**Kick-off: coin-operated animatronic monkey band cabinet**

Café owners, ice-cream parlours and small museums ask us for a working show in the taste of the late 1950s: five toy monkeys behind glass that play for a coin. We build each one to order, about 60 a year, and plan on five years.

**The show**
- It takes the 10 Pfennig coin, 21.5 mm across and 1.7 mm thick, which owners hand out as a token.
- A coin buys at least 45 s of music. The sound equipment must be of the period too.
- All five play string, rattle or wind instruments and turn their heads at least 15° each way. Every playing hand travels at least 20 mm, end to end. The rhythm players keep 100 to 140 beats a minute.

**The place**
- Dry rooms, up to 100 plays a day, 300 days a year.
- At most 600 mm wide, 650 mm deep and 1,050 mm high, everything included.
- At most 45 kg, so that two people can carry it.
- 230 V, 50 Hz, 140 W.
- Children lean on it: 300 N down on any front ledge, without damage or tipping.
- IEC 60335-2-82 applies.

**Running it**
- It holds 1,000 coins. Whoever empties it must not get near the mains.
- Staff set the volume during a tune, without a key.
- One mechanic can take the moving works to a bench without removing the glass.

**Money and making**
- Works cost at most €4,000.
- We are a cabinet and automata workshop. Tool money is €12,000 for the whole product.
- Joiners do the assembly, so nobody should have to time the movements by hand.

# The design

## What the brief comes down to

- 100 plays a day for 300 days, at about 65 s each, is some 2 million seconds of running a year. At one shaft turn a second, that is 2 million turns.
- A monkey is about 138 mm across its arms, so seats need a pitch near 150 mm.
- The hard load is a child's 300 N on the front edge.
- The mains budget of 140 W must cover sound, lamps and movement.

## Five monkeys in 600 mm

| Choice | Alternative | Why it loses | Chosen |
|---|---|---|---|
| Seating | one row of five | 4 × 152 + 138 = 746 mm, over the limit | two in front, three on a tier 75 mm higher |
| Drive | one small motor per monkey | five motors to buy, and nothing keeps a row in step | one motor, two camshafts |
| Place of the works | on the cabinet floor | rods would cross the electrics and tie the stage down | hung under the stage |
| Sound | record player | needs a returning arm, and children knock the case | endless tape |
| Case | 1.5 mm steel, 11.8 kg/m² | heavier, and not a joiner's work | 15 mm plywood, about 9.8 kg/m² |

The rear row needs 2 × 152 + 138 = 442 mm. The sides stand 470 mm apart, and the mirrors on them leave 464 mm.

Electrics and cash sit below the stage and the band above it. Four short legs carry the case.

## A ledge for leaning children

The shelf is 18 mm plywood, dowelled to the sides and to two posts 430 mm apart. It is a strip 82 mm deep, loaded at mid-span: 300 × 430 / 4 = 32,250 N mm over 82 × 18² / 6 = 4,428 mm³ gives 7.3 MPa, well within the 30 MPa or so that common plywood bears. The base's ledge spans 382 mm between the legs: 300 × 382 / 4 over 74 × 18² / 6, up to the first air slot, gives 7.2 MPa.

The shelf's trimmed edge is 65 mm in front of where the front feet touch the floor, so the child tips with 20 N m. The case's 35 kg, centred near mid-depth, resists with about 80 N m.

## One motor, eleven movements

Two 6 mm steel shafts lie 209 mm apart, each straight under its row's push rods. A single shaft between the rows would need a long rocker for every rod.

- **Speed:** the motor's 90 rpm goes through 52 and 78 mm pulleys to give 60 rpm. Oval cams lift twice a turn, which makes 120 beats a minute.
- **Rhythm arms:** 3.5 mm of throw on a 13.5 mm crank gives 15° each way.
- **Wind players:** 2.4 mm gives 10°. The instrument joins both arms, so one rod moves the pair.
- **Heads:** an eccentric with 8 mm of throw pushes a 24 mm lever, which gives 20° each way.

A rod spring has 0.225 N/mm and is pressed 17.5 mm at full lift: 3.9 N. With rod and arm I allow 8 N per tappet. The three oval cams need 3 × 8 N × 7 mm = 0.17 N m, the wind cams 3 × 8 × 2.4 = 0.06 N m and the heads about as much: 0.29 N m before friction. The motor gives 0.8 × 78 / 52 = 1.2 N m at the front shaft. Whether a belt slips when a figure jams isn't shown: the motor pulls 0.8 / 0.026 = 31 N at its pulley, which the belt may hold. The force on a jammed rod has to be worked out, and the belts slackened if it bends anything.

Each belt pulls its shafts together with 38 N. One folded bracket holds both ends of a belt, so little of that pull reaches the plate that guides the rods. Its tie, 2 × 20 mm, sees 38 × 33 / 133 = 9.4 MPa in bending.

## Timing without a timing job

Each cam is pressed on a brass hub with a flat. A cone-point screw in the hub finds a drilled dimple in the shaft, which fixes place and phase together. Of the movements, only the arms' height is set by hand, by sliding each push rod up to 2.5 mm each way in its tappet.

## Where the tool money goes

All five monkeys share one chest and one back shell. That is 1,500 pairs in five years; even the whole €12,000 would come to €8 a pair, so these two get moulds. An arm made once per cabinet reaches only 300, or €40 each for the same money. Arms are therefore printed, and so are heads, hands and feet.

| Pieces | Material | Process and what it asks |
|---|---|---|
| Sides, base, shelf, door, stage | plywood | routed; inside corners get a cutter's radius |
| Rail, posts, runners, hinge stile | beech | sawn, the posts shaped on the router, drilled in jigs |
| Legs; ferrules | beech; brass | turned |
| Brackets, guide plate, body plates, chassis | steel DC01 | laser cut, all but the flat guide plate folded; bush seats drilled or reamed afterwards |
| Cams | acetal | milled from sheet |
| Camshafts | steel C45 | ground bar, flats and dimples |
| Body shells | ABS | injection moulded; 0.7° draft |
| Arms, heads, hands, feet | PA12 | powder printed; hollow cores of arms and heads get powder holes |
| Push rods, cranks | stainless 304 | cut or bent wire |
| Window frame | aluminium 6063 | extruded, mitred, anodised |
| Fur, clothes | fabric, felt | stretched or cut, stitched and glued |

Bought: gear motor, tape player, speaker, coin tester, valves, transformers, lamps, locks, hinges, belts, sintered bushes and glass.

## Coins, mains and the back

The coin falls through a chute into a plywood tunnel that runs along the right side. A steel drawer, 110 × 468 × 107 mm, slides in it and has its own lock. Emptying it opens nothing else.

The rest of the back above a fixed sill is a door. A two-pole switch cuts both mains cores when it opens. The inlet and that switch's inputs stay live, so an earthed steel cover, held by screws, encloses them. The volume control sits in the sill, between output transformer and speaker.

Power: motor 50 W, tape 15 W, amplifier 55 W, control and lamps 20 W; together 140 W. A second 50 W motor would break the budget.

## Leads, assembly and service

Mains and 12 V reach the stage through one keyed six-pole plug, with an empty pole between them. The stage lamp's lead climbs in a 6 × 6 mm groove of the left side, behind the mirror. P-clips hold the longer runs.

1. Dowel and glue the case; fit trim, legs, window and mirrors.
2. Fit the grille with speaker and coin parts, then the electrics.
3. Build each monkey on its own steel plate.
4. Stand the stage on its four feet and lower the monkeys in, each rod into a funnelled bush. Add levers, springs, tappets, shafts and belts.
5. Slide the stage in, drive two screws and plug it in. Add drawer and door.

For service the mechanic folds the door right back, pulls the plug, takes out the two screws and draws the stage out. The glass stays in place.

## Check against the brief

- **Size:** met; 518 × 569 × 925 mm over nail caps, knobs and trim, of 600 × 650 × 1,050 mm.
- **Mass:** to be weighed; estimated at 35 kg, and nearer 40 kg when every piece is summed, both without coins. 1,000 coins of 4 g add 4 kg, which leaves about 1 kg of the 45; if the scales say more, the plywood must be lightened.
- **Coin:** met; the slot is 22.5 × 2.3 mm, the coin 21.5 × 1.7 mm.
- **Music:** to be timed; the tape carries 50 s. The valves warm up during 15 s of leader, while the monkeys already move in silence.
- **Period sound:** met with tape and valves.
- **Heads:** met, 20° each way for the 15° asked.
- **Hands:** missed by the guitarist. The maraca player's hands travel about 40 mm and the wind players' 28 mm. His right palm lies only 18 mm from its pivot and travels 9 mm, his fingertips about 20 mm; his left hand holds the guitar's neck and stays still. Before release both his arms must swing with the guitar between them, as the wind players' do with their horns, but from a flatter oval cam: 10° gives the right palm 2 × 68 × sin 10° = 24 mm and the left 2 × 72 × sin 10° = 25 mm. Whether the guitar then clears his belly has to be tried. The model doesn't have this change yet: in it only his right arm swings, and the left stays still.
- **Beat:** met, 120 a minute, between 100 and 140.
- **Supply, 140 W:** to be tested; the ratings add up to exactly 140 W, with no margin. If it draws more, a weaker motor has to go in; there is torque to spare.
- **Ledge, 300 N:** met by calculation for the shelf, the base and for tipping; the leg joints are to be tested.
- **Duty:** cam, bush and tape wear to be tested, over 30,000 plays a year.
- **1,000 coins:** to be tested; the heap under the chute should hold about 1,230 at a 30° slope.
- **Emptying away from the mains; volume without a key:** met; the drawer's lock opens only its walled tunnel, and the volume knob is outside.
- **Works to the bench:** met, but the door must be folded right back, where it clears the stage by only a few millimetres.
- **IEC 60335-2-82:** to be tested.
- **No timing by hand:** met; arm height remains a setting.
- **€4,000 and €12,000:** not costed. One motor, shared shells and printed limbs serve them, but both sums must be drawn up before release, the second with the dies for window frame and gaskets.

One more weak spot: the drawer comes 477 mm straight out of the back, so the cabinet has to stand clear of the wall for emptying. Whether owners have that room is still to be asked.

design.py (build123d, millimetres) builds the pieces and their assembly, and ends with product, the parts list, where each made piece names the folder of its shop programs. Its other words: bodies: what moves as one, the first standing still; joins: how the copies of a body hold; joints: a tree, each at 0 in the pose drawn; stops: copies that meet at the end of a range; couples: gears, screws, belts and cables; followers: pushed along until they touch; springs: their two ends; cables: drawn only; order: each copy with the way it comes from, and how far; show: about six seconds of the product at work; carries: the load of its use; yearly: how many are made in a year; spec: the ratings, loads, sizes and flows of such a product; drives: what moves each axis; tools: tool points with their payload. Part 1 of 6:

FILE: design.py
"""Bimbo-Baby: a coin-operated band of five monkeys in a veneered cabinet."""

import math
from functools import cache, partial

from build123d import *


UP = (Align.CENTER, Align.CENTER, Align.MIN)
DOWN = (Align.CENTER, Align.CENTER, Align.MAX)
X, Y, Z = Vector(1, 0, 0), Vector(0, 1, 0), Vector(0, 0, 1)
BOTH = (-1, 1)


def sin(degrees):
    return math.sin(math.radians(degrees))


def cos(degrees):
    return math.cos(math.radians(degrees))


def tan(degrees):
    return math.tan(math.radians(degrees))


def aim(point, way, across=None):
    """A frame at point whose z runs along way; for a screw, way points from the tip to the head."""
    return Location(Plane(origin=point, z_dir=way, x_dir=across))


def spot(place, *point):
    return (place * Pos(*point)).position


def way(place, direction):
    return spot(place, *direction) - place.position


def seen(place, frames):
    """Frames as the piece at place sees them."""
    return [place.inverse() * frame for frame in frames]


# ---------------------------------------------------------------- case
WIDTH, REAR, SIDE_FRONT = 500, 250, -233
SIDE_T, SIDE_SLOPE, SIDE_R = 15, 468, 35
HALF = WIDTH / 2
INNER = HALF - SIDE_T
LEAN = 7  # the window leans back, and the top falls square to it
BASE_TOP, BASE_T, BASE_FRONT, BASE_R = 190, 18, -278, 40
SHELF_TOP, SHELF_T, SHELF_FRONT, SHELF_BACK, SHELF_R = 460, 18, -296, -214, 50
SHELF_UNDER = SHELF_TOP - SHELF_T
SIDE_CORNER = (SIDE_FRONT + SIDE_SLOPE * sin(LEAN), SHELF_TOP + SIDE_SLOPE * cos(LEAN))
SIDE_REAR_TOP = SIDE_CORNER[1] - (REAR - SIDE_CORNER[0]) * tan(LEAN)
ROOF_T, RAIL_FRONT, RAIL_DEPTH, RAIL_R = 15, 3, 27, 10
TRIM_T, TRIM_R, SHELF_TRIM_END = 3, 1, -204
CAP_Y, CAP_D, CAP_H, CAP_SKIN, CAP_SHANK = -210, 19, 6, 0.5, (1.7, 16)  # a domed nail holds each end of the shelf's trim
BEAD_T, BEAD_W, BASE_BEAD_RISE = 1.5, 5, 5
DOWEL_L, DOWEL_HOLE, DOWEL_SHALLOW = 30, 6.1, 10
RUNNER, RUNNER_FRONT, RUNNER_REAR = 18, -185, 222
BACK_T = 9
BACK_IN = REAR - BACK_T
SILL_T, SILL_H, SILL_DOWEL_INSET = 15, 82, 18  # the fixed foot of the back
SILL_IN, SILL_TOP = REAR - SILL_T, BASE_TOP + SILL_H

WINDOW_Y, OPENING_H, FRAME_W, FRAME_FLANGE, FRAME_DEPTH = -218, 444, 13, 2.5, 30
FRAME_PLAY, FRAME_HEAD_PLAY, FRAME_LEAD = 1, 1.5, 1  # the glazed frame stands on the shelf, with this room at each side and at its head
FRAME_HALF, FRAME_H = INNER - FRAME_PLAY, OPENING_H - FRAME_HEAD_PLAY
PACKER = (400, 20)  # a card strip, peeled or doubled to suit, fills the room behind each upright's screws
GROOVE_FLOOR, GROOVE_FRONT, GASKET_T, PANE_T, MIRROR_T = 4, 11, 1, 4, 3
GASKET_LIP, PANE_PLAY = 1.2, 0.5  # the pane squeezes each lip by a sixth
GROOVE_BACK = GROOVE_FRONT + PANE_T + 2 * GASKET_T
WINDOW = Pos(0, WINDOW_Y, SHELF_TOP + 0.5) * Rot(90 - LEAN, 0, 0)  # y up the slope, z toward the viewer
FRAME_SECTION = [(0, 0), (4, 0), (5, -1), (9, -3), (10.5, -8), (FRAME_W, -9), (FRAME_W, -GROOVE_FRONT), (GROOVE_FLOOR, -GROOVE_FRONT), (GROOVE_FLOOR, -GROOVE_BACK),
                 (FRAME_W, -GROOVE_BACK), (FRAME_W, -GROOVE_BACK - 2), (FRAME_FLANGE, -GROOVE_BACK - 2), (FRAME_FLANGE, -FRAME_DEPTH), (FRAME_LEAD, -FRAME_DEPTH), (0, FRAME_LEAD - FRAME_DEPTH)]
FRAME_VOID = [(2, -2.2), (4, -2.6), (7.3, -4.4), (8.6, -9), (2, -9)]
GASKET_W, GASKET_H = FRAME_W - GROOVE_FLOOR - 0.5, GROOVE_BACK - GROOVE_FRONT
GASKET_SECTION = [(GROOVE_FLOOR + a, -GROOVE_FRONT - b) for a, b in
                  [(0, 0), (GASKET_W, 0), (GASKET_W, GASKET_LIP), (GASKET_T, GASKET_LIP), (GASKET_T, GASKET_H - GASKET_LIP), (GASKET_W, GASKET_H - GASKET_LIP),
                   (GASKET_W, GASKET_H), (0, GASKET_H)]]
UPRIGHTS = [WINDOW * aim((s * FRAME_HALF, FRAME_H / 2, 0), s * Y, -s * X) for s in BOTH]
PACKERS = [upright * aim((0, PACKER[1] / 2 - FRAME_DEPTH, 0), -X, Z) for upright in UPRIGHTS]
CROSS_STRIPS = [WINDOW * aim((0, 0, 0), X, Y), WINDOW * aim((0, FRAME_H, 0), -X, -Y)]


def under_roof(y, rise=0):
    """Height at y of the roof's underside, or of a plane that far above it."""
    return WINDOW.position.Z + (OPENING_H + rise - (y - WINDOW_Y) * sin(LEAN)) / cos(LEAN)


GRILLE_Y, GRILLE_LEAN, GRILLE_HALF, GRILLE_H = -263, 4.5, 215, 251
GRILLE = Pos(0, GRILLE_Y, BASE_TOP + 0.4) * Rot(90 + GRILLE_LEAN, 0, 0)  # y up the cloth, z toward the viewer
POST_R, CLOTH_FACE, CLOTH_T, BAFFLE_T = 28, -2, 1, 12
BAFFLE_BACK = CLOTH_FACE - CLOTH_T - BAFFLE_T
BATTEN_W, BATTEN_T = 20, 15
WEAVE_PITCH, WEAVE_DIP = (10, 8), (3, 4.5, 0.4)
GIMP_W, GIMP_T, GIMP_PITCH, GIMP_GAP = 9, 0.8, 6, (2, 5)  # the braid inside the grille's beads
GIMP_NAIL, GIMP_NAIL_PITCH = (7, 2.5, (1.2, 12)), 180  # head, its height and the shank of the two domed nails in each upright braid
SPEAKER_AT, SPEAKER_D, SPEAKER_HOLE, SPEAKER_PITCH = (-25, 108), 160, 145, 122
SOUND_SLOTS, SOUND_SLOT_W, SOUND_PITCH = 8, 11, 17  # the bars between them back the cloth and keep fingers off the cone
SIGN_T = 1.5
NAME_SIGN, NAME_SIGN_AT, NAME_SIGN_TURN = (164, 44, 150), (-106, 188), 14  # length at the top, height, length at the foot
WAIT_SIGN, WAIT_SIGN_AT, PRICE_SIGN, PRICE_SIGN_AT = (98, 40), (57, 193), (46, 25), (76, 147)
COIN_AT, COIN_PLATE, COIN_PLATE_T, COIN_SCREW_PITCH = (142, 175), (50, 120), 1.5, (38, 108)
COIN_SLOT, SLOT_RISE, BUTTON_RISE, RETURN_SLOT, RETURN_RISE = (2.3, 22.5), 34, -2, (5, 25), -34  # for the 10 Pfennig coin, 21.5 x 1.7
BUTTON_D, BUTTON_OUT, BUTTON_TRAVEL, BAIL_D, BAIL_R, BAIL_OUT, BAIL_RISE = 7, 14, 5, 3, 8, 7, -44
TESTER, TESTER_EXIT = (12, 100, 104), -86
CHUTE_T, CHUTE_H, CHUTE_LAP, CHUTE_DEPTH, SWITCH_DROP = 1, 36, 18, 72, 9
TUNNEL_W, TUNNEL_H, TUNNEL_T = 112, 108, 6  # inside; it runs along the right side from the post to the back, as high as the coin switch allows
TUNNEL_LID_T, TUNNEL_LID_END, LID_GROOVE = 9, 228, (9.2, 3)  # the lid is housed in the right side
CASH_BOX_T, CASH_PLAY = 0.8, 1
CASH_BOX, CASH_BOX_X = (TUNNEL_W - 2 * CASH_PLAY, BACK_IN - SIDE_FRONT - TUNNEL_T, TUNNEL_H - CASH_PLAY), INNER - TUNNEL_W / 2
CASH_LOCK_RISE, CASH_KNOB_RISE, KNOB = TUNNEL_H - 26, 40, (16, 15, 7.2)  # on the drawer's front; the knob's diameter, height and thread
TUNNEL_LEFT, TUNNEL_TOP = INNER - TUNNEL_W - TUNNEL_T, BASE_TOP + TUNNEL_H
COIN_DROP_W, COIN_DROP_END = 22, -158  # the chute slides into this slot of the lid
STEP_X, STEP_TOP, STEP_DOWEL_INSET = 95, TUNNEL_TOP + 36, 9  # the sill steps up over the drawer

LEG_SPLAY, LEG_TOP_D, LEG_FOOT_D, FERRULE_H, LEG_TENON = 10, 32, 16, 32, (14, 24)
FERRULE_BORE = LEG_TENON[0] + 0.2
LEG_X, LEG_YS, LEG_DROP = 191, (-219, 191), 9
LEG_L = round((BASE_TOP - BASE_T - LEG_DROP - (LEG_FOOT_D / 2 - 2) * sin(LEG_SPLAY)) / cos(LEG_SPLAY), 1)
LEG_PLATE_D, LEG_PLATE_T, LEG_PLATE_PITCH, LEG_STUD = 66, 2, 52, (8, 32)

DOOR_GAP, HINGE_ZS, HINGE_GAP, STILE = 2, (370, 590, 810), 5, (14, 14, 500)  # the hinges lie in the joint, where the shut door covers their screws
HINGE_RECESS = (24, 56, HINGE_GAP - DOOR_GAP)  # they are let into the right side, so that the door, folded back, stands clear of the stage's way out
DOOR_HALF, DOOR_FOOT, DOOR_TOP = INNER - DOOR_GAP, SILL_TOP + DOOR_GAP, math.floor(under_roof(BACK_IN, ROOF_T))
LOCK_AT, LOCK_SLOT, LOCK_SLOT_Y = (-208, 500), (4, 56, 9), 232  # the cam turns into a slot in the left side
LOCK_HOLE = (19.6, 16.5)  # the 19 mm cam lock's double-D hole
STOP_STRIP, STOP_X = (170, 6, 12), 5
VENTS, VENT, VENT_PITCH, VENT_Z = 5, (140, 8), 24, 360
INTAKES, INTAKE_AT = 2, (-85, -188)  # air comes in through the base, passes the valves and leaves by the door
INLET_X, INLET_CUT = -190, (27.5, 47.5)  # IEC 60320 C14 inlet
DOOR_SWITCH_AT, DOOR_PLUNGER = (-150, 260), 20
COVER, COVER_X, COVER_T, COVER_FOOT = (92, 100, 36), -167, 1, 14  # over the inlet and the door switch, which stay live with the door open
COVER_SCREW_RISE, COVER_OUTLET, COVER_STUD, PLUNGER_NOTCH = 55, (-11, 9), (22, 35), 8
LEAD_GROOVE, LEAD_GROOVE_Y, LEAD_GROOVE_FOOT = 6, 160, 405  # takes the stage lamp's lead up the left side, behind runner, stage guide and mirror
MIRROR_GAP = 4  # under the roof, where that lead comes out
CORNER_STRIP, BACKDROP_FOOT, BACKDROP_T = (11, 12), 543, 1

# ---------------------------------------------------------------- stage
DECK_T, GRASS_T, FLOOR_TOP, TIER_RISE = 9, 2, 464, 75
STAGE_HALF, TIER_HALF, STAGE_FRONT, STAGE_REAR, TIER_FRONT, RISER_T = 230, 224, -184, 225, 22, 15
STAGE_PLAY, STAGE_LEAD_R, STAGE_GUIDE_END, STAGE_GUIDE_LIP = 0.5, 10, 190, (10, 4)  # the floor runs under a wooden lip below each mirror, and its ears stop on the lips' ends
FOOT_D, FOOT_L, FOOT_X, FOOT_YS = 16, 103, 206, (-172, 180)  # the stage stands on these on the bench
FLOOR_UNDER, TIER_TOP = FLOOR_TOP - DECK_T, FLOOR_TOP + TIER_RISE
SEAT_PITCH, FRONT_Y, REAR_Y = 152, -84, 125
SEATS = [Pos(s * SEAT_PITCH / 2, FRONT_Y, FLOOR_TOP) for s in BOTH] + [Pos(k * SEAT_PITCH, REAR_Y, TIER_TOP) for k in (-1, 0, 1)]
GUITARIST, SHAKER, WINDS = SEATS[0], SEATS[1], SEATS[2:]
GLOBE_D, GLOBE_RISE, HOLDER_D, HOLDER_H, FRINGE_R, FRINGE_H, FRINGE_STRANDS = 40, 60, 36, 32, 18.05, 37, 30
LAMPS = [Pos(s * 188, -160, FLOOR_TOP) for s in BOTH]
TRUNK_D, TRUNK_STRAIGHT, TRUNK_R, TRUNK_BEND, TRUNK_TOP = 10, 118, 300, 30, 62
PALMS = [Pos(76, 176, FLOOR_UNDER) * Rot(0, 0, -115), Pos(210, 204, FLOOR_UNDER) * Rot(0, 0, -138)]
CROWN_R, LEAF_T, LEAF_STEM, LEAF_ROOT, LEAF_SWEEP = 15, 1, (6, 14), 7, 120
RIB_W, RIB_T, RIB_SWEEP = 1.5, 0.8, 108
LEAF, SMALL_LEAF = (60, 34), (36, 26)  # radius of its curl, width
LEAVES = [[(-118, 8, 25), (-62, 4, 0), (-14, 22, -25), (-160, 36, 40), (-90, 50, 15), (-208, 56, 35), (-135, 72, 30), (-35, 66, -15), (100, 50, 0), (150, 14, -20)],  # bearing, rise and roll of each leaf
          [(-85, 30, 0), (-150, 20, 0), (-125, 62, 0), (150, 40, 0), (-190, 70, 0), (-60, 76, 0)]]

# ---------------------------------------------------------------- figures: x to the figure's left, y to its back, z from the seat
TORSO_R, SHELL_T, HEM_Z, SHOULDER_Z, NAPE_Z, NECK_HOLE, ARM_HOLE = 33, 2, 50, 90, 113.5, 13, 22
SHOULDER_SLOPE, DRAFT, SHELL_GAP = 4, 0.7, 0.2
PLUSH_T, CORE_WALL = 1.5, 1.6  # long-pile plush over hard cores
LOCKS, NAP, LIMB_LOCKS, LIMB_NAP = 11, 0.08, 8, 1.7  # the pile is drawn as locks: so many on the body, that share of its radius deep, and so many on a limb, that deep
HAUNCH = ((0, 0, 8), (0, 0, 20), 44, 30)  # a pod: from, to, radius, height of its end caps
LEG_LINE = (15, -20, 17), (26, -35, 19), 14, (24, 23, 20.5, 17.5, 14, 11, 8.5)  # a limb: root, elbow, reach of its end, and its core's radii at even steps
HIP, HIP_PEG_L = aim((27, -27, 23), Y, X), 15
SHELL_BOSS, BOSS_WELL, BOSS_HOLE, BOSS_FLOOR = {-1: 6.4, 1: 9.4}, {-1: 3.4, 1: 6.2}, {-1: 2.2, 1: 3.2}, {-1: 10, 1: 3}  # in the front and rear shell
ANKLE = aim((39, -59, 12), (sin(28), -cos(28), 0), (cos(28), sin(28), 0))
PEG_D, PEG_L, PEG_PLAY, PIN_HOLE, PALM_Z, BORE_MOUTH = 7, 6, 0.2, 3.1, 14, 4
ARM_X, STRUM_X, ARM_SEAM = 37, 44, -18  # the flat inner face of each arm, where the strumming arm's plush ends, and the seam in front of the shoulder
SHAKER_ARM = (48, 0, 89), (62, -36, 66), 17, (16.5, 16.5, 15, 13, 11.5, 9.5, 7)
SHAKER_WRIST = aim((21, -62, 66), (-sin(8), -cos(8), 0), (cos(8), -sin(8), 0))
WIND_ARM = (48, 0, 89), (58, -52, 79), 26, (17.5, 17.5, 16, 14, 12.5, 10.5, 7)
WIND_WRIST = aim((12, -68, 106), (0, -sin(25), cos(25)), (0, cos(25), sin(25)))
FRET_ARM = (48, 0, 89), (51, -36, 84), 24, (17.5, 17.5, 16.5, 14.5, 13, 10.5, 7)
FRET_WRIST = aim((48, -57, 121), (-sin(12), 0, cos(12)), (cos(12), 0, sin(12)))
STRUM_ARM = (-56, 4, 90), (-72, -40, 92), 34, (15.5, 15.5, 14.5, 12.5, 11.5, 10.5, 7)
STRUM_WRIST = aim((-25, -67, 86), (cos(24), 0, -sin(24)), (-sin(24), 0, -cos(24)))
HEAD_R, HEAD_Z, NECK_D, FACE_Y, MOUTH_Z, MOUTH_GAP = 31, 144, 9, -20, -10, 1.2
RUFF = [(8, 0), (22, 0), (36, 0), (50, 0), (63, 0), (78, 1.2), (95, 3.3), (112, 3.6), (130, 1.8), (150, 0), (168, 0)]  # angle from the crown, and how far the fur stands out there
RUFF_TILT, HOOD_FOOT = 22, -22
BROW, BROW_AT, MUZZLE, BEARD = (11.5, 13, 13), (6.5, 7), (19, 25, 14), (19, 23, 17)  # half axes
JAW_WEB = 8  # how far forward the muzzle and the chin are joined
EYE_D, EYE_AT, FACE_PEG, FACE_PEGS = 5, (7, -31.6, 8), (5, 4), (4, -14.5)
HEAD_TURNS, HEAD_NODS, HAT_TILTS = (-6, 6, 10, 0, -8), (16, 0, 0, 0, 0), (36, 38, 10, 26, 30)
FELT_T, HAT_R, HAT_TOP, HAT_CROWN, HAT_BAND, HAT_EDGE, HAT_LIP = 1, 40, 50, 11, (33, 42), 22, 5  # the band lies on the head between two angles
BRAID_T, BRAID_H, BRAID_WAVE, SEAM = 0.8, 5.5, 2.5, 0.6
VEST_TOP, VEST_NOTCH, VEST_CUTAWAY, COLLAR_FOOT, COLLAR_TOP = 99, 20, 18, 97, 113
MARACA_D, MARACA_FLAT, MARACA_HOLE = 35, 16.8, 13
GUITAR_T, GUITAR_NECK_T, GUITAR_TURN = 9, 4, 58
GUITAR = Pos(8, -47, 80) * Rot(90, 0, 0) * Rot(0, 0, GUITAR_TURN)  # x along the neck, z out of its face
GUITAR_HALF = [(-34, 0), (-30, 13), (-17, 22), (-3, 19), (4, 15), (11, 17), (17, 20), (19, 15), (20, 9), (29, 6), (34, 0)]
WIND_SLOPES, MOUTHPIECE = (38, 6, 30), 13

# ---------------------------------------------------------------- mechanism, all of it
PLATE_T, PLATE_R, WEB_Y, WEB_HALF, EAR_X, EAR_R = 1.5, 1.5, 7.5, 21, 22.5, 6.5
FOOT_REACH, TOP_Z, TOP_HALF, TOP_REACH = -26, 99, 14, -22.5
WIRE_D, WIRE_HOLE, WIRE_FLAT, FLAT_L = 3, 3.1, 1.1, 10
NECK_Y, ROD_X, ROD_Y, CRANK, CRANK_X, CRANK_END, CRANK_R = -6.5, 9, -17.5, 13.5, 17.5, 46, 3
ROD_TOP, NECK_TOP, NECK_TAIL, WIRE_LEAD = 105.5, 138, 4, 0.5
ROD_GROOVE, STOP_COLLAR_Z = (2.4, 3), 13  # each collar's screw sits in a groove; without its cam a rod rests on its stop collar, still in its guide
TOP_GUIDE, FOOT_GUIDE, DECK_ROD_HOLE, DECK_SCREW_HOLE = 3.3, 4.5, 9, 4.5
BUSH_D, BUSH_L, BUSH_FLANGE, BUSH_SEAT = 5.03, 10, (9, 1.5), 5.1
GUIDE_BUSH_D, GUIDE_BUSH_FLANGE, GUIDE_BUSH_SEAT, FUNNEL_D = 6.93, 10, 7, 6  # the funnel catches a rod that hangs 2 off its place
COLLAR_D, COLLAR_L, SPOOL_ROOT, SPOOL_GROOVE, SPOOL_LIP = 13, 7, 4.6, 11, 1.5
PIN_OFFSET, ROCKER_PLAY = 4.5, 0.25  # the rocker's pin from the rod; end play on each side of the rocker
ROCKER_X, ROCKER_T, ROCKER_R, ROCKER_BLADE, ROCKER_HUB = -ROD_X - PIN_OFFSET - CRANK, 3, 5, (28, 6), (6.5, 11)
SLEEVE_D, SLEEVE_L, SLEEVE_BORE, SLEEVE_FLANGE = 4.5, ROCKER_HUB[1] + 2 * ROCKER_PLAY, 4.6, (7, 1)
ROCKER = GUITARIST * aim((ROCKER_X, WEB_Y - SLEEVE_FLANGE[1] - ROCKER_PLAY, SHOULDER_Z), -Y, X)
SEAT_SCREW_AT, SHELL_SCREW_AT = (16, -4), (15, 62)
GUIDE_T, GUIDE_GAP, GUIDE_HALF, GUIDE_FRONT, GUIDE_REAR = 2, 5, 215, -146, 146
GUIDE_WINDOWS = [((-85, 0), (190, 130)), ((72, 0), (60, 130)), ((168, 0), (50, 130)), ((-133, -102), (58, 50)), ((172, -108), (50, 44)), ((-72, 104), (90, 44)), ((116, 108), (22, 44))]  # middle and size
GUIDE_UNDER = FLOOR_UNDER - GUIDE_GAP - GUIDE_T
SHAFT_Z, SHAFT_D, BORE_D, SHAFT_LEFT, SHAFT_RIGHTS = 400, 5.95, 6, -205, (141, 201)
SHAFT_FLAT = SHAFT_D / 2 - 0.4  # from the axis, under each pulley's set screw
SHAFT_YS = (FRONT_Y + ROD_Y, REAR_Y + ROD_Y)
CAM_T, CAM_BORE, CAM_FLAT, ARM_CAM_R, ARM_THROW, BEAT_LIFT = 6, 9, 4, 16.5, 2.4, 3.5
HEAD_CAM_T, HEAD_CAM_R, HEAD_THROW = 8, 15.5, 8
BEAT_A, BEAT_B = ARM_CAM_R + BEAT_LIFT, ARM_CAM_R - BEAT_LIFT
BEAT_PHASE = math.degrees(math.asin(math.sqrt((ARM_CAM_R**2 - BEAT_B**2) / (BEAT_A**2 - BEAT_B**2))))  # the oval at half lift
HUB_D, HUB_L, HUB_SPIGOT, HEAD_CAM_X = 14, 7, 9.08, 21.8
DIMPLE = (1.5, 2.5)  # drill and countersink: a cone-point screw in it sets each cam's place and phase
TAPPET_D, TAPPET_T, TAPPET_BOSS, TAPPET_FLOOR, ROD_TRIM = 15, 11, (6, 14), 2, 2.5  # the rod is set in its tappet, on the cam, by so much each way
TAPPET_Z = SHAFT_Z + ARM_CAM_R
ROD_FOOT = TAPPET_Z + TAPPET_FLOOR + ROD_TRIM
LEVER_L, LEVER_T, LEVER_RS, FINGER_L = 24, 6, (6.5, 4), 56
LEVER_Z = GUIDE_UNDER - BUSH_FLANGE[1] - 0.5 - LEVER_T
FINGER_MID = ROD_Y + HEAD_CAM_R + WIRE_D / 2 - NECK_Y  # from the neck, at half throw
LEVER_ENDS = [math.degrees(math.asin((FINGER_MID + s * HEAD_THROW) / LEVER_L)) for s in BOTH]
LEVER_TURN = sum(LEVER_ENDS) / 2  # with the head straight ahead
HEAD_PHASES = [s * math.degrees(math.acos((LEVER_L * sin(LEVER_TURN + turn) - FINGER_MID) / HEAD_THROW)) for s, turn in zip((1, -1, 1, -1, -1), HEAD_TURNS)]
POST_SPAN, POST_L, HEAD_SPRING_Z = 48, 25, 431.5
ROD_SPRING = dict(wire=0.5, outer=7.5, active_coils=8, free_length=33, fitted_length=GUIDE_UNDER - BUSH_FLANGE[1] - TAPPET_Z - TAPPET_T, ends="closed")
HEAD_SPRING = dict(wire=0.4, outer=5, active_coils=45, free_length=26, fitted_length=POST_SPAN - WIRE_D, ends="hooks")
BRACKET_T, BRACKET_W, BRACKET_FOOT, BRACKET_R, BRACKET_HOLES = 2, 36, 20, 11, (13, 11)
CROSS_BRACKET_X, MOTOR_BRACKET_X, TIE_H, TIE_DROP = -182, 118, 20, 5  # one bracket holds both ends of each belt, and its tie takes the pull
BEARING_XS = [[(CROSS_BRACKET_X, -1), (0, 1), (MOTOR_BRACKET_X, 1)], [(CROSS_BRACKET_X, -1), (76, 1), (194.5, 1)]]  # each bearing's place, and the way its foot points
BEARING_BUSH = (6, 10, 6, 14, 2)  # bore, outside, length, flange, its thickness
SHAFT_COLLAR = (14, 7)
BELT_D, SMALL_PULLEY, LARGE_PULLEY, PULLEY_W, PULLEY_HUB = 5, 52, 78, 9, (16, 8)
BELT_GROOVE = 0.6 * BELT_D  # both belts are stretched by 6 per cent, and carry 19 N
MOTOR_BELT_X, CROSS_BELT_X, MOTOR_CENTRES = 135, -191, 109
GROMMET, MOUNT_WASHER = (14, 10, 12, 6), (16, 4.3, 1.2)  # outside, height on its sleeve, waist, bore; outside, bore, thickness
MOTOR_Y, MOTOR_FACE, MOTOR_PITCH, MOTOR_BRACKET = SHAFT_YS[0] + MOTOR_CENTRES, MOTOR_BRACKET_X - (GROMMET[1] - BRACKET_T) / 2, 50, (76, 26, 36)
CLINCH = {3: (6.3, 1.5, 4.2), 4: (7.9, 2, 5.4)}  # self-clinching nuts by thread: body, its height, and the sheet's hole
INSERT_D, INSERT_L, INSERT_PILOT = 8, 8, 6.5

# ---------------------------------------------------------------- electrics, all of it
BOARD_T = 1.6
CHASSIS, CHASSIS_T, CHASSIS_FOOT = (140, 220, 42), 1.5, 16
AMPLIFIER = Pos(-125, -50, BASE_TOP) * Rot(0, 0, 180)  # valves toward the door
AMP_BOARD, AMP_BOARD_Y, AMP_SPACER = (124, 200), -5, 20
VALVE_AT, VALVE_TURNS = [(34, -74), (-26, -74), (-42, -28), (-10, -28), (38, -28)], (90, 90, 108, 108, 108)  # two ECC83, two EL84, EZ81
PIN_CIRCLE, TAIL_CIRCLE, TAIL, TAIL_HOLE = 11.9, 19, (0.3, 1.4, 4), 1.8  # noval B9A, and the flat tails of its ceramic socket
AMP_POSTS = [(-26, -37), (23, -37)]  # back the board up where the valves are pushed in
VALVE_HOLE, SOCKET_H, VOLUME_AT, FUSE_AT, VOLUME_HOLE, FUSE_HOLE = 24, 10, (-1, -66), [(48, 12), (2, 5)], 14, 19
SLEEVE_GROMMET, COVER_GROMMET = (16, 12, 19, 2), (12, 8, 16, 2)  # hole, bore, outside, flange
VOLUME_X, L_PAD, L_PAD_BUSH, L_PAD_NUT = 70, (40, 22), (9.5, 19), (14, 2.5)  # the volume control in the sill: its body, its 3/8 inch bush and its nut
L_PAD_LUGS, L_PAD_LUG, L_PAD_SPINDLE, L_PAD_HUB = {"common": -8, "out": 0, "in": 8}, (3, 0.5, 6), (6, 30), (12, 2)
VOLUME_KNOB = (25, 15, 12)  # diameter, height and depth of its bore
AMP_PADS = {"input": (46, -91), "supply": (24, 5), "output": (-38, 5)}
LEAD_D, LEAD_RING, LEAD_TURNS = 2.3, 4.4, {"supply": (288, 0, 72, 144, 216), "output": (225, 45, 315, 135)}  # each transformer's leads drop through a grommet onto a ring of pads
LEAD_PADS = {name: [(AMP_PADS[name][0] + LEAD_RING * cos(a), AMP_PADS[name][1] + LEAD_RING * sin(a)) for a in turns] for name, turns in LEAD_TURNS.items()}
CONTROL_BOARD, CONTROL_SPACER = (120, 80), 6
CONTROL = Pos(20, 165, BASE_TOP + CONTROL_SPACER)
CONTROL_PADS = {"supply": (-25, 32), "mains": (-38, -31), "coin": (40, -32), "foil": (20, -32), "lamps": (35, 32)}
BOARD_INSET, PLUG_PITCH, MAINS_PITCH = 5, 2.5, 7.92
MAINS_CORE, OUTPUT_CORE, CONTROL_CORE = (66, 56, 32), (54, 46, 22), (60, 50, 22)  # width, height and stack of the laminations
CORE_FOOT_T = 1.5
MAINS_TRANSFORMER = AMPLIFIER * Pos(24, 62, CHASSIS[2]) * Rot(0, 0, 90)
OUTPUT_TRANSFORMER = AMPLIFIER * Pos(-38, 62, CHASSIS[2]) * Rot(0, 0, 90)
CONTROL_TRANSFORMER = Pos(-95, 180, BASE_TOP)
TERMINALS = Pos(-180, 130, BASE_TOP)
TAPE_DECK, TAPE_DECK_SIZE, TAPE_FEET, CAPSTAN_AT = Pos(40, -2, BASE_TOP) * Rot(0, 0, 90), (196, 150, 58), (170, 126), (30, -18)
STAGE_SOCKET = aim((-110, 190, FLOOR_UNDER), -Z, X)
STAGE_LAMP, STAGE_LAMP_SIZE, STAGE_TUBE_L = WINDOW * aim((0, OPENING_H, -48), -Y, X), (300, 22, 18), 252

# ---------------------------------------------------------------- where the pieces stand
SIDES = [Pos(s * (INNER + SIDE_T / 2), 0, BASE_TOP) for s in BOTH]
BASE, SHELF = Pos(0, 0, BASE_TOP - BASE_T), Pos(0, 0, SHELF_UNDER)
ROOF = WINDOW * aim((0, OPENING_H, RAIL_FRONT - RAIL_DEPTH), Y, X)  # y runs back along it
RAIL = ROOF * Pos(0, -RAIL_DEPTH, 0)
ROOF_L = (BACK_IN - ROOF.position.Y) / cos(LEAN)
POSTS = [Pos(s * GRILLE_HALF, SIDE_FRONT, BASE_TOP) for s in BOTH]
RUNNERS = [Pos(s * (INNER - RUNNER / 2), (RUNNER_FRONT + RUNNER_REAR) / 2, FLOOR_UNDER - RUNNER / 2) for s in BOTH]
STAGE_GUIDES = [Pos(s * INNER, (RUNNER_FRONT + STAGE_GUIDE_END) / 2, FLOOR_UNDER) * Rot(0, 0, 90 - 90 * s) for s in BOTH]
FEET = [aim((s * FOOT_X, y, FLOOR_UNDER), -Z, X) for y in FOOT_YS for s in BOTH]
CAPS = [aim((s * (HALF + TRIM_T), CAP_Y, SHELF_TOP - SHELF_T / 2), s * X) for s in BOTH]
BATTENS = [GRILLE * Pos(s * (GRILLE_HALF - BATTEN_W / 2), GRILLE_H / 2, BAFFLE_BACK - BATTEN_T / 2) for s in BOTH]
BAFFLE, CLOTH = GRILLE * Pos(0, 0, BAFFLE_BACK), GRILLE * Pos(0, 0, CLOTH_FACE - CLOTH_T)
SPEAKER = GRILLE * Pos(*SPEAKER_AT, BAFFLE_BACK)
COIN = GRILLE * Pos(*COIN_AT, CLOTH_FACE)
CHUTE = COIN * Pos(0, -TESTER[1] / 2 + CHUTE_LAP, -TESTER[2])
COIN_SWITCH = COIN * aim((-TESTER[0] / 2, -TESTER[1] / 2 - SWITCH_DROP, -50), X, -Z)
SIGNS = [GRILLE * Pos(*NAME_SIGN_AT, CLOTH_FACE) * Rot(0, 0, NAME_SIGN_TURN), GRILLE * Pos(*WAIT_SIGN_AT, CLOTH_FACE), GRILLE * Pos(*PRICE_SIGN_AT, CLOTH_FACE)]
SILL = aim((0, SILL_IN, BASE_TOP), Y, -X)  # y up, z to the rear
DOOR = aim((0, BACK_IN, DOOR_FOOT), Y, -X)
HINGE_PINS = [Pos(DOOR_HALF + HINGE_GAP / 2, REAR + HINGE_GAP / 2, z) for z in HINGE_ZS]
FIXED_LEAVES, MOVING_LEAVES = [[pin_ * aim((s * HINGE_GAP / 2, 0, 0), -s * X, -Y) for pin_ in HINGE_PINS] for s in (1, -1)]  # x from the pin, z off the wood
HINGE_STILE = Pos(DOOR_HALF - STILE[0] / 2, BACK_IN - STILE[1] / 2, HINGE_ZS[1])
CASH_FRONT = aim((CASH_BOX_X, BACK_IN, BASE_TOP), Y, -X)
CASH_TRAY = Pos(CASH_BOX_X, BACK_IN - CASH_BOX[1] / 2, BASE_TOP)
TUNNEL_LID = Pos(TUNNEL_LEFT, SIDE_FRONT, TUNNEL_TOP)
LOCK, CASH_LOCK = aim((LOCK_AT[0], REAR, LOCK_AT[1]), Y, -X), CASH_FRONT * Pos(0, CASH_LOCK_RISE, BACK_T) * Rot(0, 0, 90)
LOCKS_AT = [LOCK, CASH_LOCK]  # they take different keys
CASH_KNOB = CASH_FRONT * Pos(0, CASH_KNOB_RISE, BACK_T)
STOP = Pos(STOP_X, BACK_IN - STOP_STRIP[1] / 2, SILL_TOP + STOP_STRIP[2] / 2)
INLET = aim((INLET_X, REAR, BASE_TOP + SILL_H / 2), Y, -X)
DOOR_SWITCH = aim((DOOR_SWITCH_AT[0], SILL_IN, DOOR_SWITCH_AT[1]), -Y, -X)
MAINS_COVER = aim((COVER_X, SILL_IN, BASE_TOP), -Y, X)  # y up, z off the sill
OUTLET = MAINS_COVER * Pos(*COVER_OUTLET, COVER[2])
VOLUME = aim((VOLUME_X, SILL_IN, BASE_TOP + SILL_H / 2), Y, -X)
LEG_PLATES = [Pos(s * LEG_X, y, BASE_TOP - BASE_T) * Rot(0, 0, math.degrees(math.atan2(t, s))) for t, y in zip(BOTH, LEG_YS) for s in BOTH]
LEG_SEAT = Pos(0, 0, -LEG_DROP) * Rot(0, -LEG_SPLAY, 0)
LEGS = [plate * LEG_SEAT for plate in LEG_PLATES]
FLOOR, TIER = Pos(0, 0, FLOOR_UNDER), Pos(0, 0, TIER_TOP - DECK_T)
RISERS = [Pos(0, y, FLOOR_TOP) for y in (TIER_FRONT + RISER_T / 2, STAGE_REAR - RISER_T / 2)]
GUIDE = Pos(0, 0, GUIDE_UNDER)
TRUNK_END = Pos(TRUNK_R * (1 - cos(TRUNK_BEND)) + TRUNK_TOP * sin(TRUNK_BEND), 0, TRUNK_STRAIGHT + TRUNK_R * sin(TRUNK_BEND) + TRUNK_TOP * cos(TRUNK_BEND)) * Rot(0, TRUNK_BEND, 0)
CROWNS = [Pos(spot(palm * TRUNK_END, 0, 0, 6)) for palm in PALMS]
FRONDS = [[crown * Rot(0, 0, bearing) * Rot(0, -rise, 0) * Rot(roll, 0, 0) * Pos(LEAF_ROOT, 0, 0) for bearing, rise, roll in leaves] for crown, leaves in zip(CROWNS, LEAVES)]


def below(seat, x, y, z):
    """The place under a figure's x, y at the height z above the floor."""
    return Pos(seat.position.X + x, seat.position.Y + y, z)


def on_shaft(seat, x, turn, hub, t=CAM_T):
    """A cam under a figure: its x points turn degrees up from the rear, its z toward the hub."""
    return below(seat, x, ROD_Y, SHAFT_Z) * aim((0, 0, 0), hub * X, (0, cos(turn), sin(turn))) * Pos(0, 0, t / 2)


def flipped(frame):
    """The same frame on the figure's right side."""
    p, z, x = frame.position, way(frame, Z), way(frame, X)
    return aim((-p.X, p.Y, p.Z), (-z.X, z.Y, z.Z), (x.X, -x.Y, -x.Z))


RODS = [(GUITARIST, -ROD_X), (SHAKER, -ROD_X), (SHAKER, ROD_X), *[(seat, -ROD_X) for seat in WINDS]]
BEAT_CAMS = [on_shaft(seat, x, turn, -1) for (seat, x), turn in zip(RODS, (BEAT_PHASE, BEAT_PHASE, -BEAT_PHASE))]
ARM_CAMS = [on_shaft(seat, x, turn, -1) for (seat, x), turn in zip(RODS[3:], (0, 180, 0))]
HEAD_CAMS = [on_shaft(seat, HEAD_CAM_X, turn, 1, HEAD_CAM_T) for seat, turn in zip(SEATS, HEAD_PHASES)]
CAMS = BEAT_CAMS + HEAD_CAMS + ARM_CAMS
COLLAR_Z = SHOULDER_Z - WIRE_D / 2
SPOOL_Z = SHOULDER_Z + WIRE_D / 2 - SPOOL_GROOVE
COLLARS = [seat * Pos(x, ROD_Y, SPOOL_Z if seat is GUITARIST else COLLAR_Z) for seat, x in RODS]
STOP_COLLARS = [seat * Pos(x, ROD_Y, STOP_COLLAR_Z) for seat, x in RODS]
TAPPETS = [below(seat, x, ROD_Y, TAPPET_Z) * Rot(0, 0, 180 * (seat in WINDS)) for seat, x in RODS]  # their screws face the nearer edge of the stage, as the levers' do
LEVERS = [below(seat, 0, NECK_Y, LEVER_Z) * Rot(0, 0, turn) for seat, turn in zip(SEATS, HEAD_TURNS)]
FINGER_AT = Rot(0, 0, LEVER_TURN) * Pos(LEVER_L, 0, LEVER_T)
POSTS_AT = [Pos(spot(lever * FINGER_AT).X, spot(lever * FINGER_AT).Y - POST_SPAN, 0) for lever in LEVERS]
GUIDE_BUSHES = [below(seat, x, y, GUIDE_UNDER) for seat, x, y in [*[(seat, x, ROD_Y) for seat, x in RODS], *[(seat, 0, NECK_Y) for seat in SEATS]]]
EARS = [(GUITARIST, 1), *[(seat, s) for seat in SEATS[1:] for s in BOTH]]
NECKS = [seat * Pos(0, NECK_Y, HEAD_Z) * Rot(0, 0, turn) for seat, turn in zip(SEATS, HEAD_TURNS)]
FACES = [neck * Rot(-nod, 0, 0) for neck, nod in zip(NECKS, HEAD_NODS)]
HATS = [face * Rot(-tilt, 0, 0) for face, tilt in zip(FACES, HAT_TILTS)]
LEFT_HANDS = [GUITARIST * FRET_WRIST, SHAKER * SHAKER_WRIST, *[seat * WIND_WRIST for seat in WINDS]]
RIGHT_HANDS = [GUITARIST * STRUM_WRIST, SHAKER * flipped(SHAKER_WRIST), *[seat * flipped(WIND_WRIST) for seat in WINDS]]
MARACAS = [hand * aim((0, 5 + MARACA_FLAT, PALM_Z), -Y) for hand in (RIGHT_HANDS[1], LEFT_HANDS[1])]
GRIP = spot(WIND_WRIST, 0, 0, PALM_Z)
HORNS = [seat * Pos(0, GRIP.Y, GRIP.Z) * Rot(90 + slope, 0, 0) for seat, slope in zip(WINDS, WIND_SLOPES)]
BELLY_PIN = aim((0, -52, HEM_Z + 7), Y)
FRET_PIN = FRET_WRIST * aim((0, -4, PALM_Z), Y)
BRACKETS = [Pos(x, y, GUIDE_UNDER) * Rot(0, 0, 90 - 90 * s) for y, row in zip(SHAFT_YS, BEARING_XS) for x, s in row]
CROSS_BRACKET, LONE_BEARINGS = Pos(CROSS_BRACKET_X, sum(SHAFT_YS) / 2, GUIDE_UNDER) * Rot(0, 0, 180), (1, 4, 5)  # these three have a bracket each
BEARINGS = [bracket * aim((0, 0, SHAFT_Z - GUIDE_UNDER), -X) for bracket in BRACKETS]
BEARINGS[2] = BRACKETS[2] * aim((BRACKET_T, 0, SHAFT_Z - GUIDE_UNDER), X)  # its flange faces the large pulley's hub
COLLARED = (0, 1, 3, 4, 5)  # a collar keeps each of these bushes in its bracket, and the large pulley the other one
SHAFT_COLLARS = [BEARINGS[k] * Pos(0, 0, BEARING_BUSH[4] + 0.2) for k in COLLARED]
DIMPLED = [*CAMS, SHAFT_COLLARS[0], SHAFT_COLLARS[2]]  # the first collar of each shaft places it, and the others are set to their bushes
SET_COLLARS = [SHAFT_COLLARS[1], *SHAFT_COLLARS[3:]]
SHAFTS = [aim((SHAFT_LEFT, y, SHAFT_Z), X, -Z) for y in SHAFT_YS]
MOTOR = aim((MOTOR_FACE, MOTOR_Y, SHAFT_Z), X, Y)  # y up, z along its shaft
MOTOR_MOUNT = Pos(MOTOR_BRACKET_X + BRACKET_T, MOTOR_Y, GUIDE_UNDER) * Rot(0, 0, 180)
MOTOR_GROMMETS = [MOTOR * Pos(x * MOTOR_PITCH / 2, y * MOTOR_PITCH / 2, 0) for x, y in ((-1, 0.6), (1, 0.6), (0, -1))]
MOTOR_PULLEY = aim((MOTOR_BELT_X, MOTOR_Y, SHAFT_Z), X, -Z)
PULLEYS = [aim((x, y, SHAFT_Z), -X, -Z) for x, y in [(MOTOR_BELT_X, SHAFT_YS[0]), *[(CROSS_BELT_X, y) for y in SHAFT_YS]]]
AMP_BOARD_AT = AMPLIFIER * Pos(0, AMP_BOARD_Y, CHASSIS[2] - CHASSIS_T - AMP_SPACER - BOARD_T)
SOCKET_SEATS = [Pos(*at, BOARD_T) * Rot(0, 0, turn) for at, turn in zip(VALVE_AT, VALVE_TURNS)]
SOCKETS = [AMP_BOARD_AT * seat for seat in SOCKET_SEATS]
TAPE_GROMMETS = [TAPE_DECK * Pos(s * TAPE_FEET[0] / 2, t * TAPE_FEET[1] / 2, 0) for s in BOTH for t in BOTH]


def board_holes(size):
    return [Pos(s * (size[0] / 2 - BOARD_INSET), t * (size[1] / 2 - BOARD_INSET), 0) for s in BOTH for t in BOTH] + [Pos(*at) for at in AMP_POSTS if size == AMP_BOARD]


def transformer_feet(place, core):
    return [place * Pos(s * (core[0] / 2 + 6), 0, CORE_FOOT_T) for s in BOTH]


def lifted(frames, rise):
    return [frame * Pos(0, 0, rise) for frame in frames]


def behind(frames, depth):
    """Frames that face the other way, that far down."""
    return [frame * Rot(180, 0, 0) for frame in lifted(frames, -depth)]


# ---------------------------------------------------------------- P-clips: the bundle's diameter, and a frame whose x points to the screw
CLIP_W, CLIP_T, CLIP_BEND, CLIP_HOLE, CLIP_REACH, CLIP_END, CLIP_LEGS = 10, 1.2, 1, 4.4, 8, 5, 2.6
BASE_CLIPS = {name: (size, aim((x, y, BASE_TOP), Z, screw)) for name, size, x, y, screw in [
    ("inlet", 5, -178, 177, X), ("relay", 5, -110, 142, -Y), ("lamps 1", 3, -50, 207, Y), ("lamps 2", 3, -148, 192, -Y), ("amplifier 1", 5, -216, 40, -X), ("amplifier 2", 5, -216, -40, -X),
    ("deck 1", 5, -125, 96, -Y), ("deck 2", 5, -72, 96, Y), ("audio", 3, -98, 72, Y)]}
WALL_CLIPS = {name: (size, aim((-INNER, y, z), X, -Y)) for name, size, y, z in [("stage mains", 5, 160, 330), ("stage lamps", 5, 215, 330), ("groove", 3, LEAD_GROOVE_Y, LEAD_GROOVE_FOOT - 12)]}
ROOF_CLIPS = {f"roof {k}": (3, ROOF * aim((13 - INNER, y, 0), -Z, X)) for k, y in enumerate((260, 110), 1)}
LID_CLIPS = {name: (5, aim((x, y, TUNNEL_TOP + TUNNEL_LID_T), Z, X)) for name, x, y in [("coin 1", 127, 60), ("coin 2", 127, -120), ("volume 1", 160, 150), ("volume 2", 160, -80)]}
FLOOR_CLIPS = {name: (size, aim((x, y, FLOOR_UNDER), -Z, screw)) for name, size, x, y, screw in [
    ("motor", 5, -70, 15, -Y), ("globes 1", 3, -120, -30, -X), ("globes 2", 3, -145, -160, -Y), ("globes 3", 3, -80, -172, Y), ("globes 4", 3, 100, -172, Y)]}
CLIPS = BASE_CLIPS | WALL_CLIPS | ROOF_CLIPS | LID_CLIPS | FLOOR_CLIPS


def clip_holes(clips):
    return [frame * Pos(size / 2 + CLIP_REACH, 0, CLIP_LEGS) for size, frame in clips.values()]


# ---------------------------------------------------------------- fastenings: diameter, length and the frames of their heads
# Every set screw and the machine screws of the drive and the figures go in with medium thread locker.
PILOT = {2.2: 1.6, 2.5: 1.8, 2.9: 2.1, 3: 2.1, 3.5: 2.5, 4.2: 3}
CLEAR = {2.2: 2.5, 2.5: 2.8, 2.9: 3.2, 3: 3.4, 3.5: 3.8, 4: 4.5, 4.2: 4.5}
WASHER_T, THIN_WASHER_T, TOOTHED_T, TAG_T, NUT_H = 0.8, 0.5, 0.4, 0.3, 2.4
DOWEL_LINE = [spot(ROOF, 0, 60, ROOF_T / 2), spot(ROOF, 0, ROOF_L - 60, ROOF_T / 2), spot(RAIL, 0, RAIL_DEPTH / 2 + 2, ROOF_T / 2), Vector(0, SHELF_BACK - 9, SHELF_TOP - SHELF_T / 2)]
SIDE_DOWELS = [aim(p + X * s * (INNER + DOWEL_SHALLOW), s * X) for s in BOTH for p in DOWEL_LINE]
POST_DOWELS = [Pos(s * 230, -255, SHELF_UNDER + DOWEL_SHALLOW) for s in BOTH]
SILL_DOWEL_ZS = (BASE_TOP + SILL_DOWEL_INSET, SILL_TOP - SILL_DOWEL_INSET), (TUNNEL_TOP + STEP_DOWEL_INSET, STEP_TOP - STEP_DOWEL_INSET)
SILL_DOWELS = [aim((s * (INNER + DOWEL_SHALLOW), REAR - SILL_T / 2, z), s * X) for s, zs in zip(BOTH, SILL_DOWEL_ZS) for z in zs]
BASE_SCREWS = 3.5, 40, [aim((s * x, y, BASE_TOP - BASE_T), -Z) for s in BOTH for x, y in [(229, -247), *[(INNER + SIDE_T / 2, y) for y in (-170, 10, 190)]]]
RUNNER_SCREWS = 3.5, 30, [runner * aim((-s * RUNNER / 2, y, 0), -s * X) for s, runner in zip(BOTH, RUNNERS) for y in (-170, 0, 170)]
PLATE_SCREWS = 3.5, 16, [plate * Rot(0, 0, a) * aim((LEG_PLATE_PITCH / 2, 0, -LEG_PLATE_T), -Z) for plate in LEG_PLATES for a in (60, 180, 300)]
BAFFLE_SCREWS = 3.5, 25, [batten * aim((0, y, -BATTEN_T / 2), -Z) for batten in BATTENS for y in (0, 105)]
FRAME_SCREWS = 3, 16, [strip * aim((FRAME_FLANGE, 5 - FRAME_DEPTH, z), X) for strip in UPRIGHTS for z in (-160, 0, 160)]
SPEAKER_SCREWS = 3.5, 9.5, [SPEAKER * aim((s * SPEAKER_PITCH / 2, t * SPEAKER_PITCH / 2, -1.5), -Z) for s in BOTH for t in BOTH]
COIN_SCREWS = 3, 20, [COIN * Pos(s * COIN_SCREW_PITCH[0] / 2, t * COIN_SCREW_PITCH[1] / 2, COIN_PLATE_T) for s in BOTH for t in BOTH]
TESTER_SCREWS = 3.5, 9.5, [COIN * aim((s * 19, s * 30, BAFFLE_BACK - CLOTH_FACE - 1.5), -Z) for s in BOTH]
CHUTE_SCREWS = 3, 8, [CHUTE * aim((-TESTER[0] / 2 - CHUTE_T, y, 40), -X) for y in (-5, -13)]
SWITCH_SCREWS = 3, 8, [COIN_SWITCH * aim((s * 11, -s * 5, -CHUTE_T), -Z) for s in BOTH]
NAILS = [sign * Pos(s * (size[0] / 2 - inset), 0, SIGN_T) for sign, size, inset in zip(SIGNS, (NAME_SIGN, WAIT_SIGN, PRICE_SIGN), (9, 4, 4)) for s in BOTH]
NAILS.append(SIGNS[0] * Pos(0, NAME_SIGN[1] / 2 - 4, SIGN_T))
GIMP_NAILS = [GRILLE * Pos(s * (GRILLE_HALF - 0.5 - BEAD_W - GIMP_W / 2), (GRILLE_H - 1 + t * GIMP_NAIL_PITCH) / 2, CLOTH_FACE + GIMP_T) for s in BOTH for t in BOTH]
STILE_SCREWS = 3, 20, [HINGE_STILE * aim((-1.5, -STILE[1] / 2, z), -Y) for z in (-180, -60, 60, 180)]
HINGE_HOLES = (18.5, 17)  # from the pin, and from the middle
HINGE_SCREWS = 3, 10, [leaf_ * Pos(HINGE_HOLES[0], s * HINGE_HOLES[1], 1.45) for leaf_ in FIXED_LEAVES + MOVING_LEAVES for s in BOTH]
KNOB_SCREWS = 4, 16, [CASH_KNOB * aim((0, 0, -BACK_T - CASH_BOX_T), -Z)]
INLET_SCREWS = 3, 10, [INLET * Pos(s * 20, 0, 2.8) for s in BOTH]

DOOR_SWITCH_SCREWS = 2.9, 9.5, [DOOR_SWITCH * Pos(s * 17, 0, 3) for s in BOTH]
COVER_SCREWS = 3.5, 13, [MAINS_COVER * Pos(s * ((COVER[0] + COVER_FOOT) / 2 + 1), COVER_SCREW_RISE, COVER_T) for s in BOTH]
STAGE_LAMP_SCREWS = 2.9, 9.5, [STAGE_LAMP * Pos(s * (STAGE_LAMP_SIZE[0] / 2 - 7), 0, 2) for s in BOTH]
RISER_SCREWS = 3.5, 30, [riser * aim((x, 0, z), s * Z) for s, z in ((-1, -DECK_T), (1, TIER_RISE)) for riser in RISERS for x in (-170, 170)]
STAGE_WASHERS = [aim((s * (INNER - RUNNER / 2 - 2), (STAGE_GUIDE_END + STAGE_REAR) / 2, FLOOR_UNDER - RUNNER), -Z) for s in BOTH]
STAGE_SCREWS, STAGE_INSERTS = (4, 25, lifted(STAGE_WASHERS, WASHER_T)), lifted(STAGE_WASHERS, -RUNNER)
FOOT_SCREWS = 3.5, 30, [foot * aim((0, 0, -DECK_T), -Z) for foot in FEET]
SEAT_WASHERS = [seat * aim((s * SEAT_SCREW_AT[0], SEAT_SCREW_AT[1], -DECK_T), -Z) for seat in SEATS for s in BOTH]
SEAT_SCREWS = 3, 14, lifted(SEAT_WASHERS, WASHER_T)
SHELL_SCREW_FRAMES = [aim((s * SHELL_SCREW_AT[0], WEB_Y + PLATE_T + 3, SHELL_SCREW_AT[1]), Y) for s in BOTH]
GUIDE_WASHERS = [aim((x, y, GUIDE_UNDER), -Z) for y in (-66, 58) for x in (-200, 26, 200)]
GUIDE_SCREWS, GUIDE_INSERTS = (4, 16, lifted(GUIDE_WASHERS, WASHER_T)), lifted(GUIDE_WASHERS, -GUIDE_T - GUIDE_GAP)
BRACKET_SCREWS = 4, 8, [*[bracket * aim((BRACKET_HOLES[0], s * BRACKET_HOLES[1], -BRACKET_T), -Z) for bracket in BRACKETS for s in BOTH],
                        *[MOTOR_MOUNT * aim((-BRACKET_HOLES[0], s * MOTOR_PITCH / 2, -BRACKET_T), -Z) for s in BOTH]]
SPRING_POSTS = [post * Pos(0, 0, HEAD_SPRING_Z - 3) * Rot(180, 0, 0) for post in POSTS_AT]
SOCKET_SCREWS = 2.9, 9.5, [STAGE_SOCKET * Pos(s * 24, 0, 3) for s in BOTH]
CHASSIS_SCREWS = 3.5, 13, [AMPLIFIER * Pos(s * (CHASSIS[0] / 2 + CHASSIS_FOOT / 2 + 2), t * (CHASSIS[1] / 2 - 20), CHASSIS_T) for s in BOTH for t in BOTH]
AMP_BOARD_SCREWS = 3, 25, [AMP_BOARD_AT * hole * Rot(180, 0, 0) for hole in board_holes(AMP_BOARD)]
CORE_SCREWS = 3, 5, transformer_feet(MAINS_TRANSFORMER, MAINS_CORE) + transformer_feet(OUTPUT_TRANSFORMER, OUTPUT_CORE)
TRANSFORMER_SCREWS = 3.5, 13, transformer_feet(CONTROL_TRANSFORMER, CONTROL_CORE)
CONTROL_SCREWS = 2.9, 19, [CONTROL * hole * Pos(0, 0, BOARD_T) for hole in board_holes(CONTROL_BOARD)]
TERMINAL_SCREWS = 2.2, 16, [TERMINALS * Pos(s * 16, 0, 6.4) for s in BOTH]
MOUNTS = MOTOR_GROMMETS + TAPE_GROMMETS
MOTOR_SCREWS = 4, 16, lifted(MOTOR_GROMMETS, GROMMET[1] + MOUNT_WASHER[2])
TAPE_SCREWS = 4.2, 25, lifted(TAPE_GROMMETS, GROMMET[1] + MOUNT_WASHER[2])
CLIP_SCREWS = 2.9, 13, lifted(clip_holes(BASE_CLIPS | WALL_CLIPS | ROOF_CLIPS), THIN_WASHER_T)
SHORT_CLIP_SCREWS = 2.9, 9.5, lifted(clip_holes(LID_CLIPS | FLOOR_CLIPS), THIN_WASHER_T)
COIN_WASHERS = [COIN * aim((p.X, p.Y, BAFFLE_BACK - CLOTH_FACE), -Z, -X) for p in [frame.position for frame in seen(COIN, COIN_SCREWS[2])]]
EARTH_STUDS = [AMPLIFIER * aim((60, 70, CHASSIS[2]), Z, -Y), aim((-80, GUIDE_REAR - 14, GUIDE_UNDER), -Z, Y), COIN * aim((-TESTER[0] / 2, 43, -70), -X, -Y),
               COIN_WASHERS[0] * Pos(0, 0, THIN_WASHER_T + NUT_H),
               MAINS_COVER * aim((*COVER_STUD, COVER[2] - COVER_T), -Z, -X)]  # on the chassis, the guide plate, the tester, a bolt of the coin plate and the mains cover
EARTH_SCREWS = 3, 6, lifted(EARTH_STUDS[:3] + EARTH_STUDS[4:], TOOTHED_T + TAG_T)
COVER_NUTS = behind(EARTH_STUDS[4:], COVER_T)
SEAT_NUTS, BRACKET_NUTS, GUIDE_NUTS = behind(SEAT_WASHERS, DECK_T + PLATE_T), behind(BRACKET_SCREWS[2], BRACKET_T + GUIDE_T), behind(EARTH_STUDS[1:2], GUIDE_T)
CHASSIS_NUTS = behind(AMP_BOARD_SCREWS[2], BOARD_T + AMP_SPACER + CHASSIS_T) + behind(CORE_SCREWS[2], CORE_FOOT_T + CHASSIS_T) + behind(EARTH_STUDS[:1], CHASSIS_T)
ROCKER_NUT = aim((ROCKER_X, WEB_Y + PLATE_T, SHOULDER_Z), Y)
HUB_SCREW = aim((HUB_D / 2, 0, HUB_L / 2), X)
COLLAR_SCREW = aim((0, -COLLAR_D / 2, -COLLAR_L / 2), -Y)
LEVER_SCREWS = [aim((0, s * LEVER_RS[0], LEVER_T / 2), s * Y) for s in BOTH]  # for the front and the rear row
TAPPET_SCREW = aim((0, -TAPPET_D / 2, TAPPET_T - 2.5), -Y)
PULLEY_SCREW = aim((PULLEY_HUB[0] / 2, 0, (PULLEY_W + PULLEY_HUB[1]) / 2), X)


# ================================================================ features that many pieces share
def drill(frames, d, depth):
    """Holes that run down from each frame."""
    with Locations(*frames):
        Cylinder(d / 2, depth, align=DOWN, mode=Mode.SUBTRACT)


def pilots(place, *groups):
    for d, length, frames in groups:
        drill(seen(place, frames), PILOT[d], length + 0.5)


def clearances(place, *groups):
    for d, length, frames in groups:
        drill(seen(place, frames), CLEAR[d], length)


def countersinks(place, *groups):
    for d, length, frames in groups:
        with Locations(*seen(place, frames)):
            CounterSinkHole(CLEAR[d] / 2, d, length, 90)


def some(group, part):
    return group[0], group[1], group[2][part]


def dowel_holes(place, frames):
    drill([frame * Pos(0, 0, 0.5) for frame in seen(place, frames)], DOWEL_HOLE, DOWEL_L + 1)


def outline(points, plane=Plane.XZ):
    with BuildSketch(plane) as sketch:
        with BuildLine():
            Polyline(*points, close=True)
        make_face()
    return sketch.sketch


def strip(points, t, radius, plane=Plane.XZ):
    """The section of a sheet of thickness t, bent along points with that inside radius."""
    with BuildSketch(plane) as sketch:
        with BuildLine():
            FilletPolyline(*points, radius=radius + t / 2)
            offset(amount=t / 2, side=Side.BOTH, closed=True, kind=Kind.INTERSECTION)
        make_face()
        for end, inner in ((points[0], points[1]), (points[-1], points[-2])):
            run = Vector(end) - Vector(inner)
            with Locations(Location(end, math.degrees(math.atan2(run.Y, run.X)))):
                Rectangle(t, 2 * t, align=(Align.MIN, Align.CENTER), mode=Mode.SUBTRACT)
    return sketch.sketch


def mirrored(part):
    with BuildPart() as other:
        add(part)
        mirror(about=Plane.YZ, mode=Mode.REPLACE)
    return other.part


# ================================================================ case
RECESS_R = 3
LEAD_GROOVE_TOP, LID_GROOVE_END = round(under_roof(LEAD_GROOVE_Y)), TUNNEL_LID_END + RECESS_R
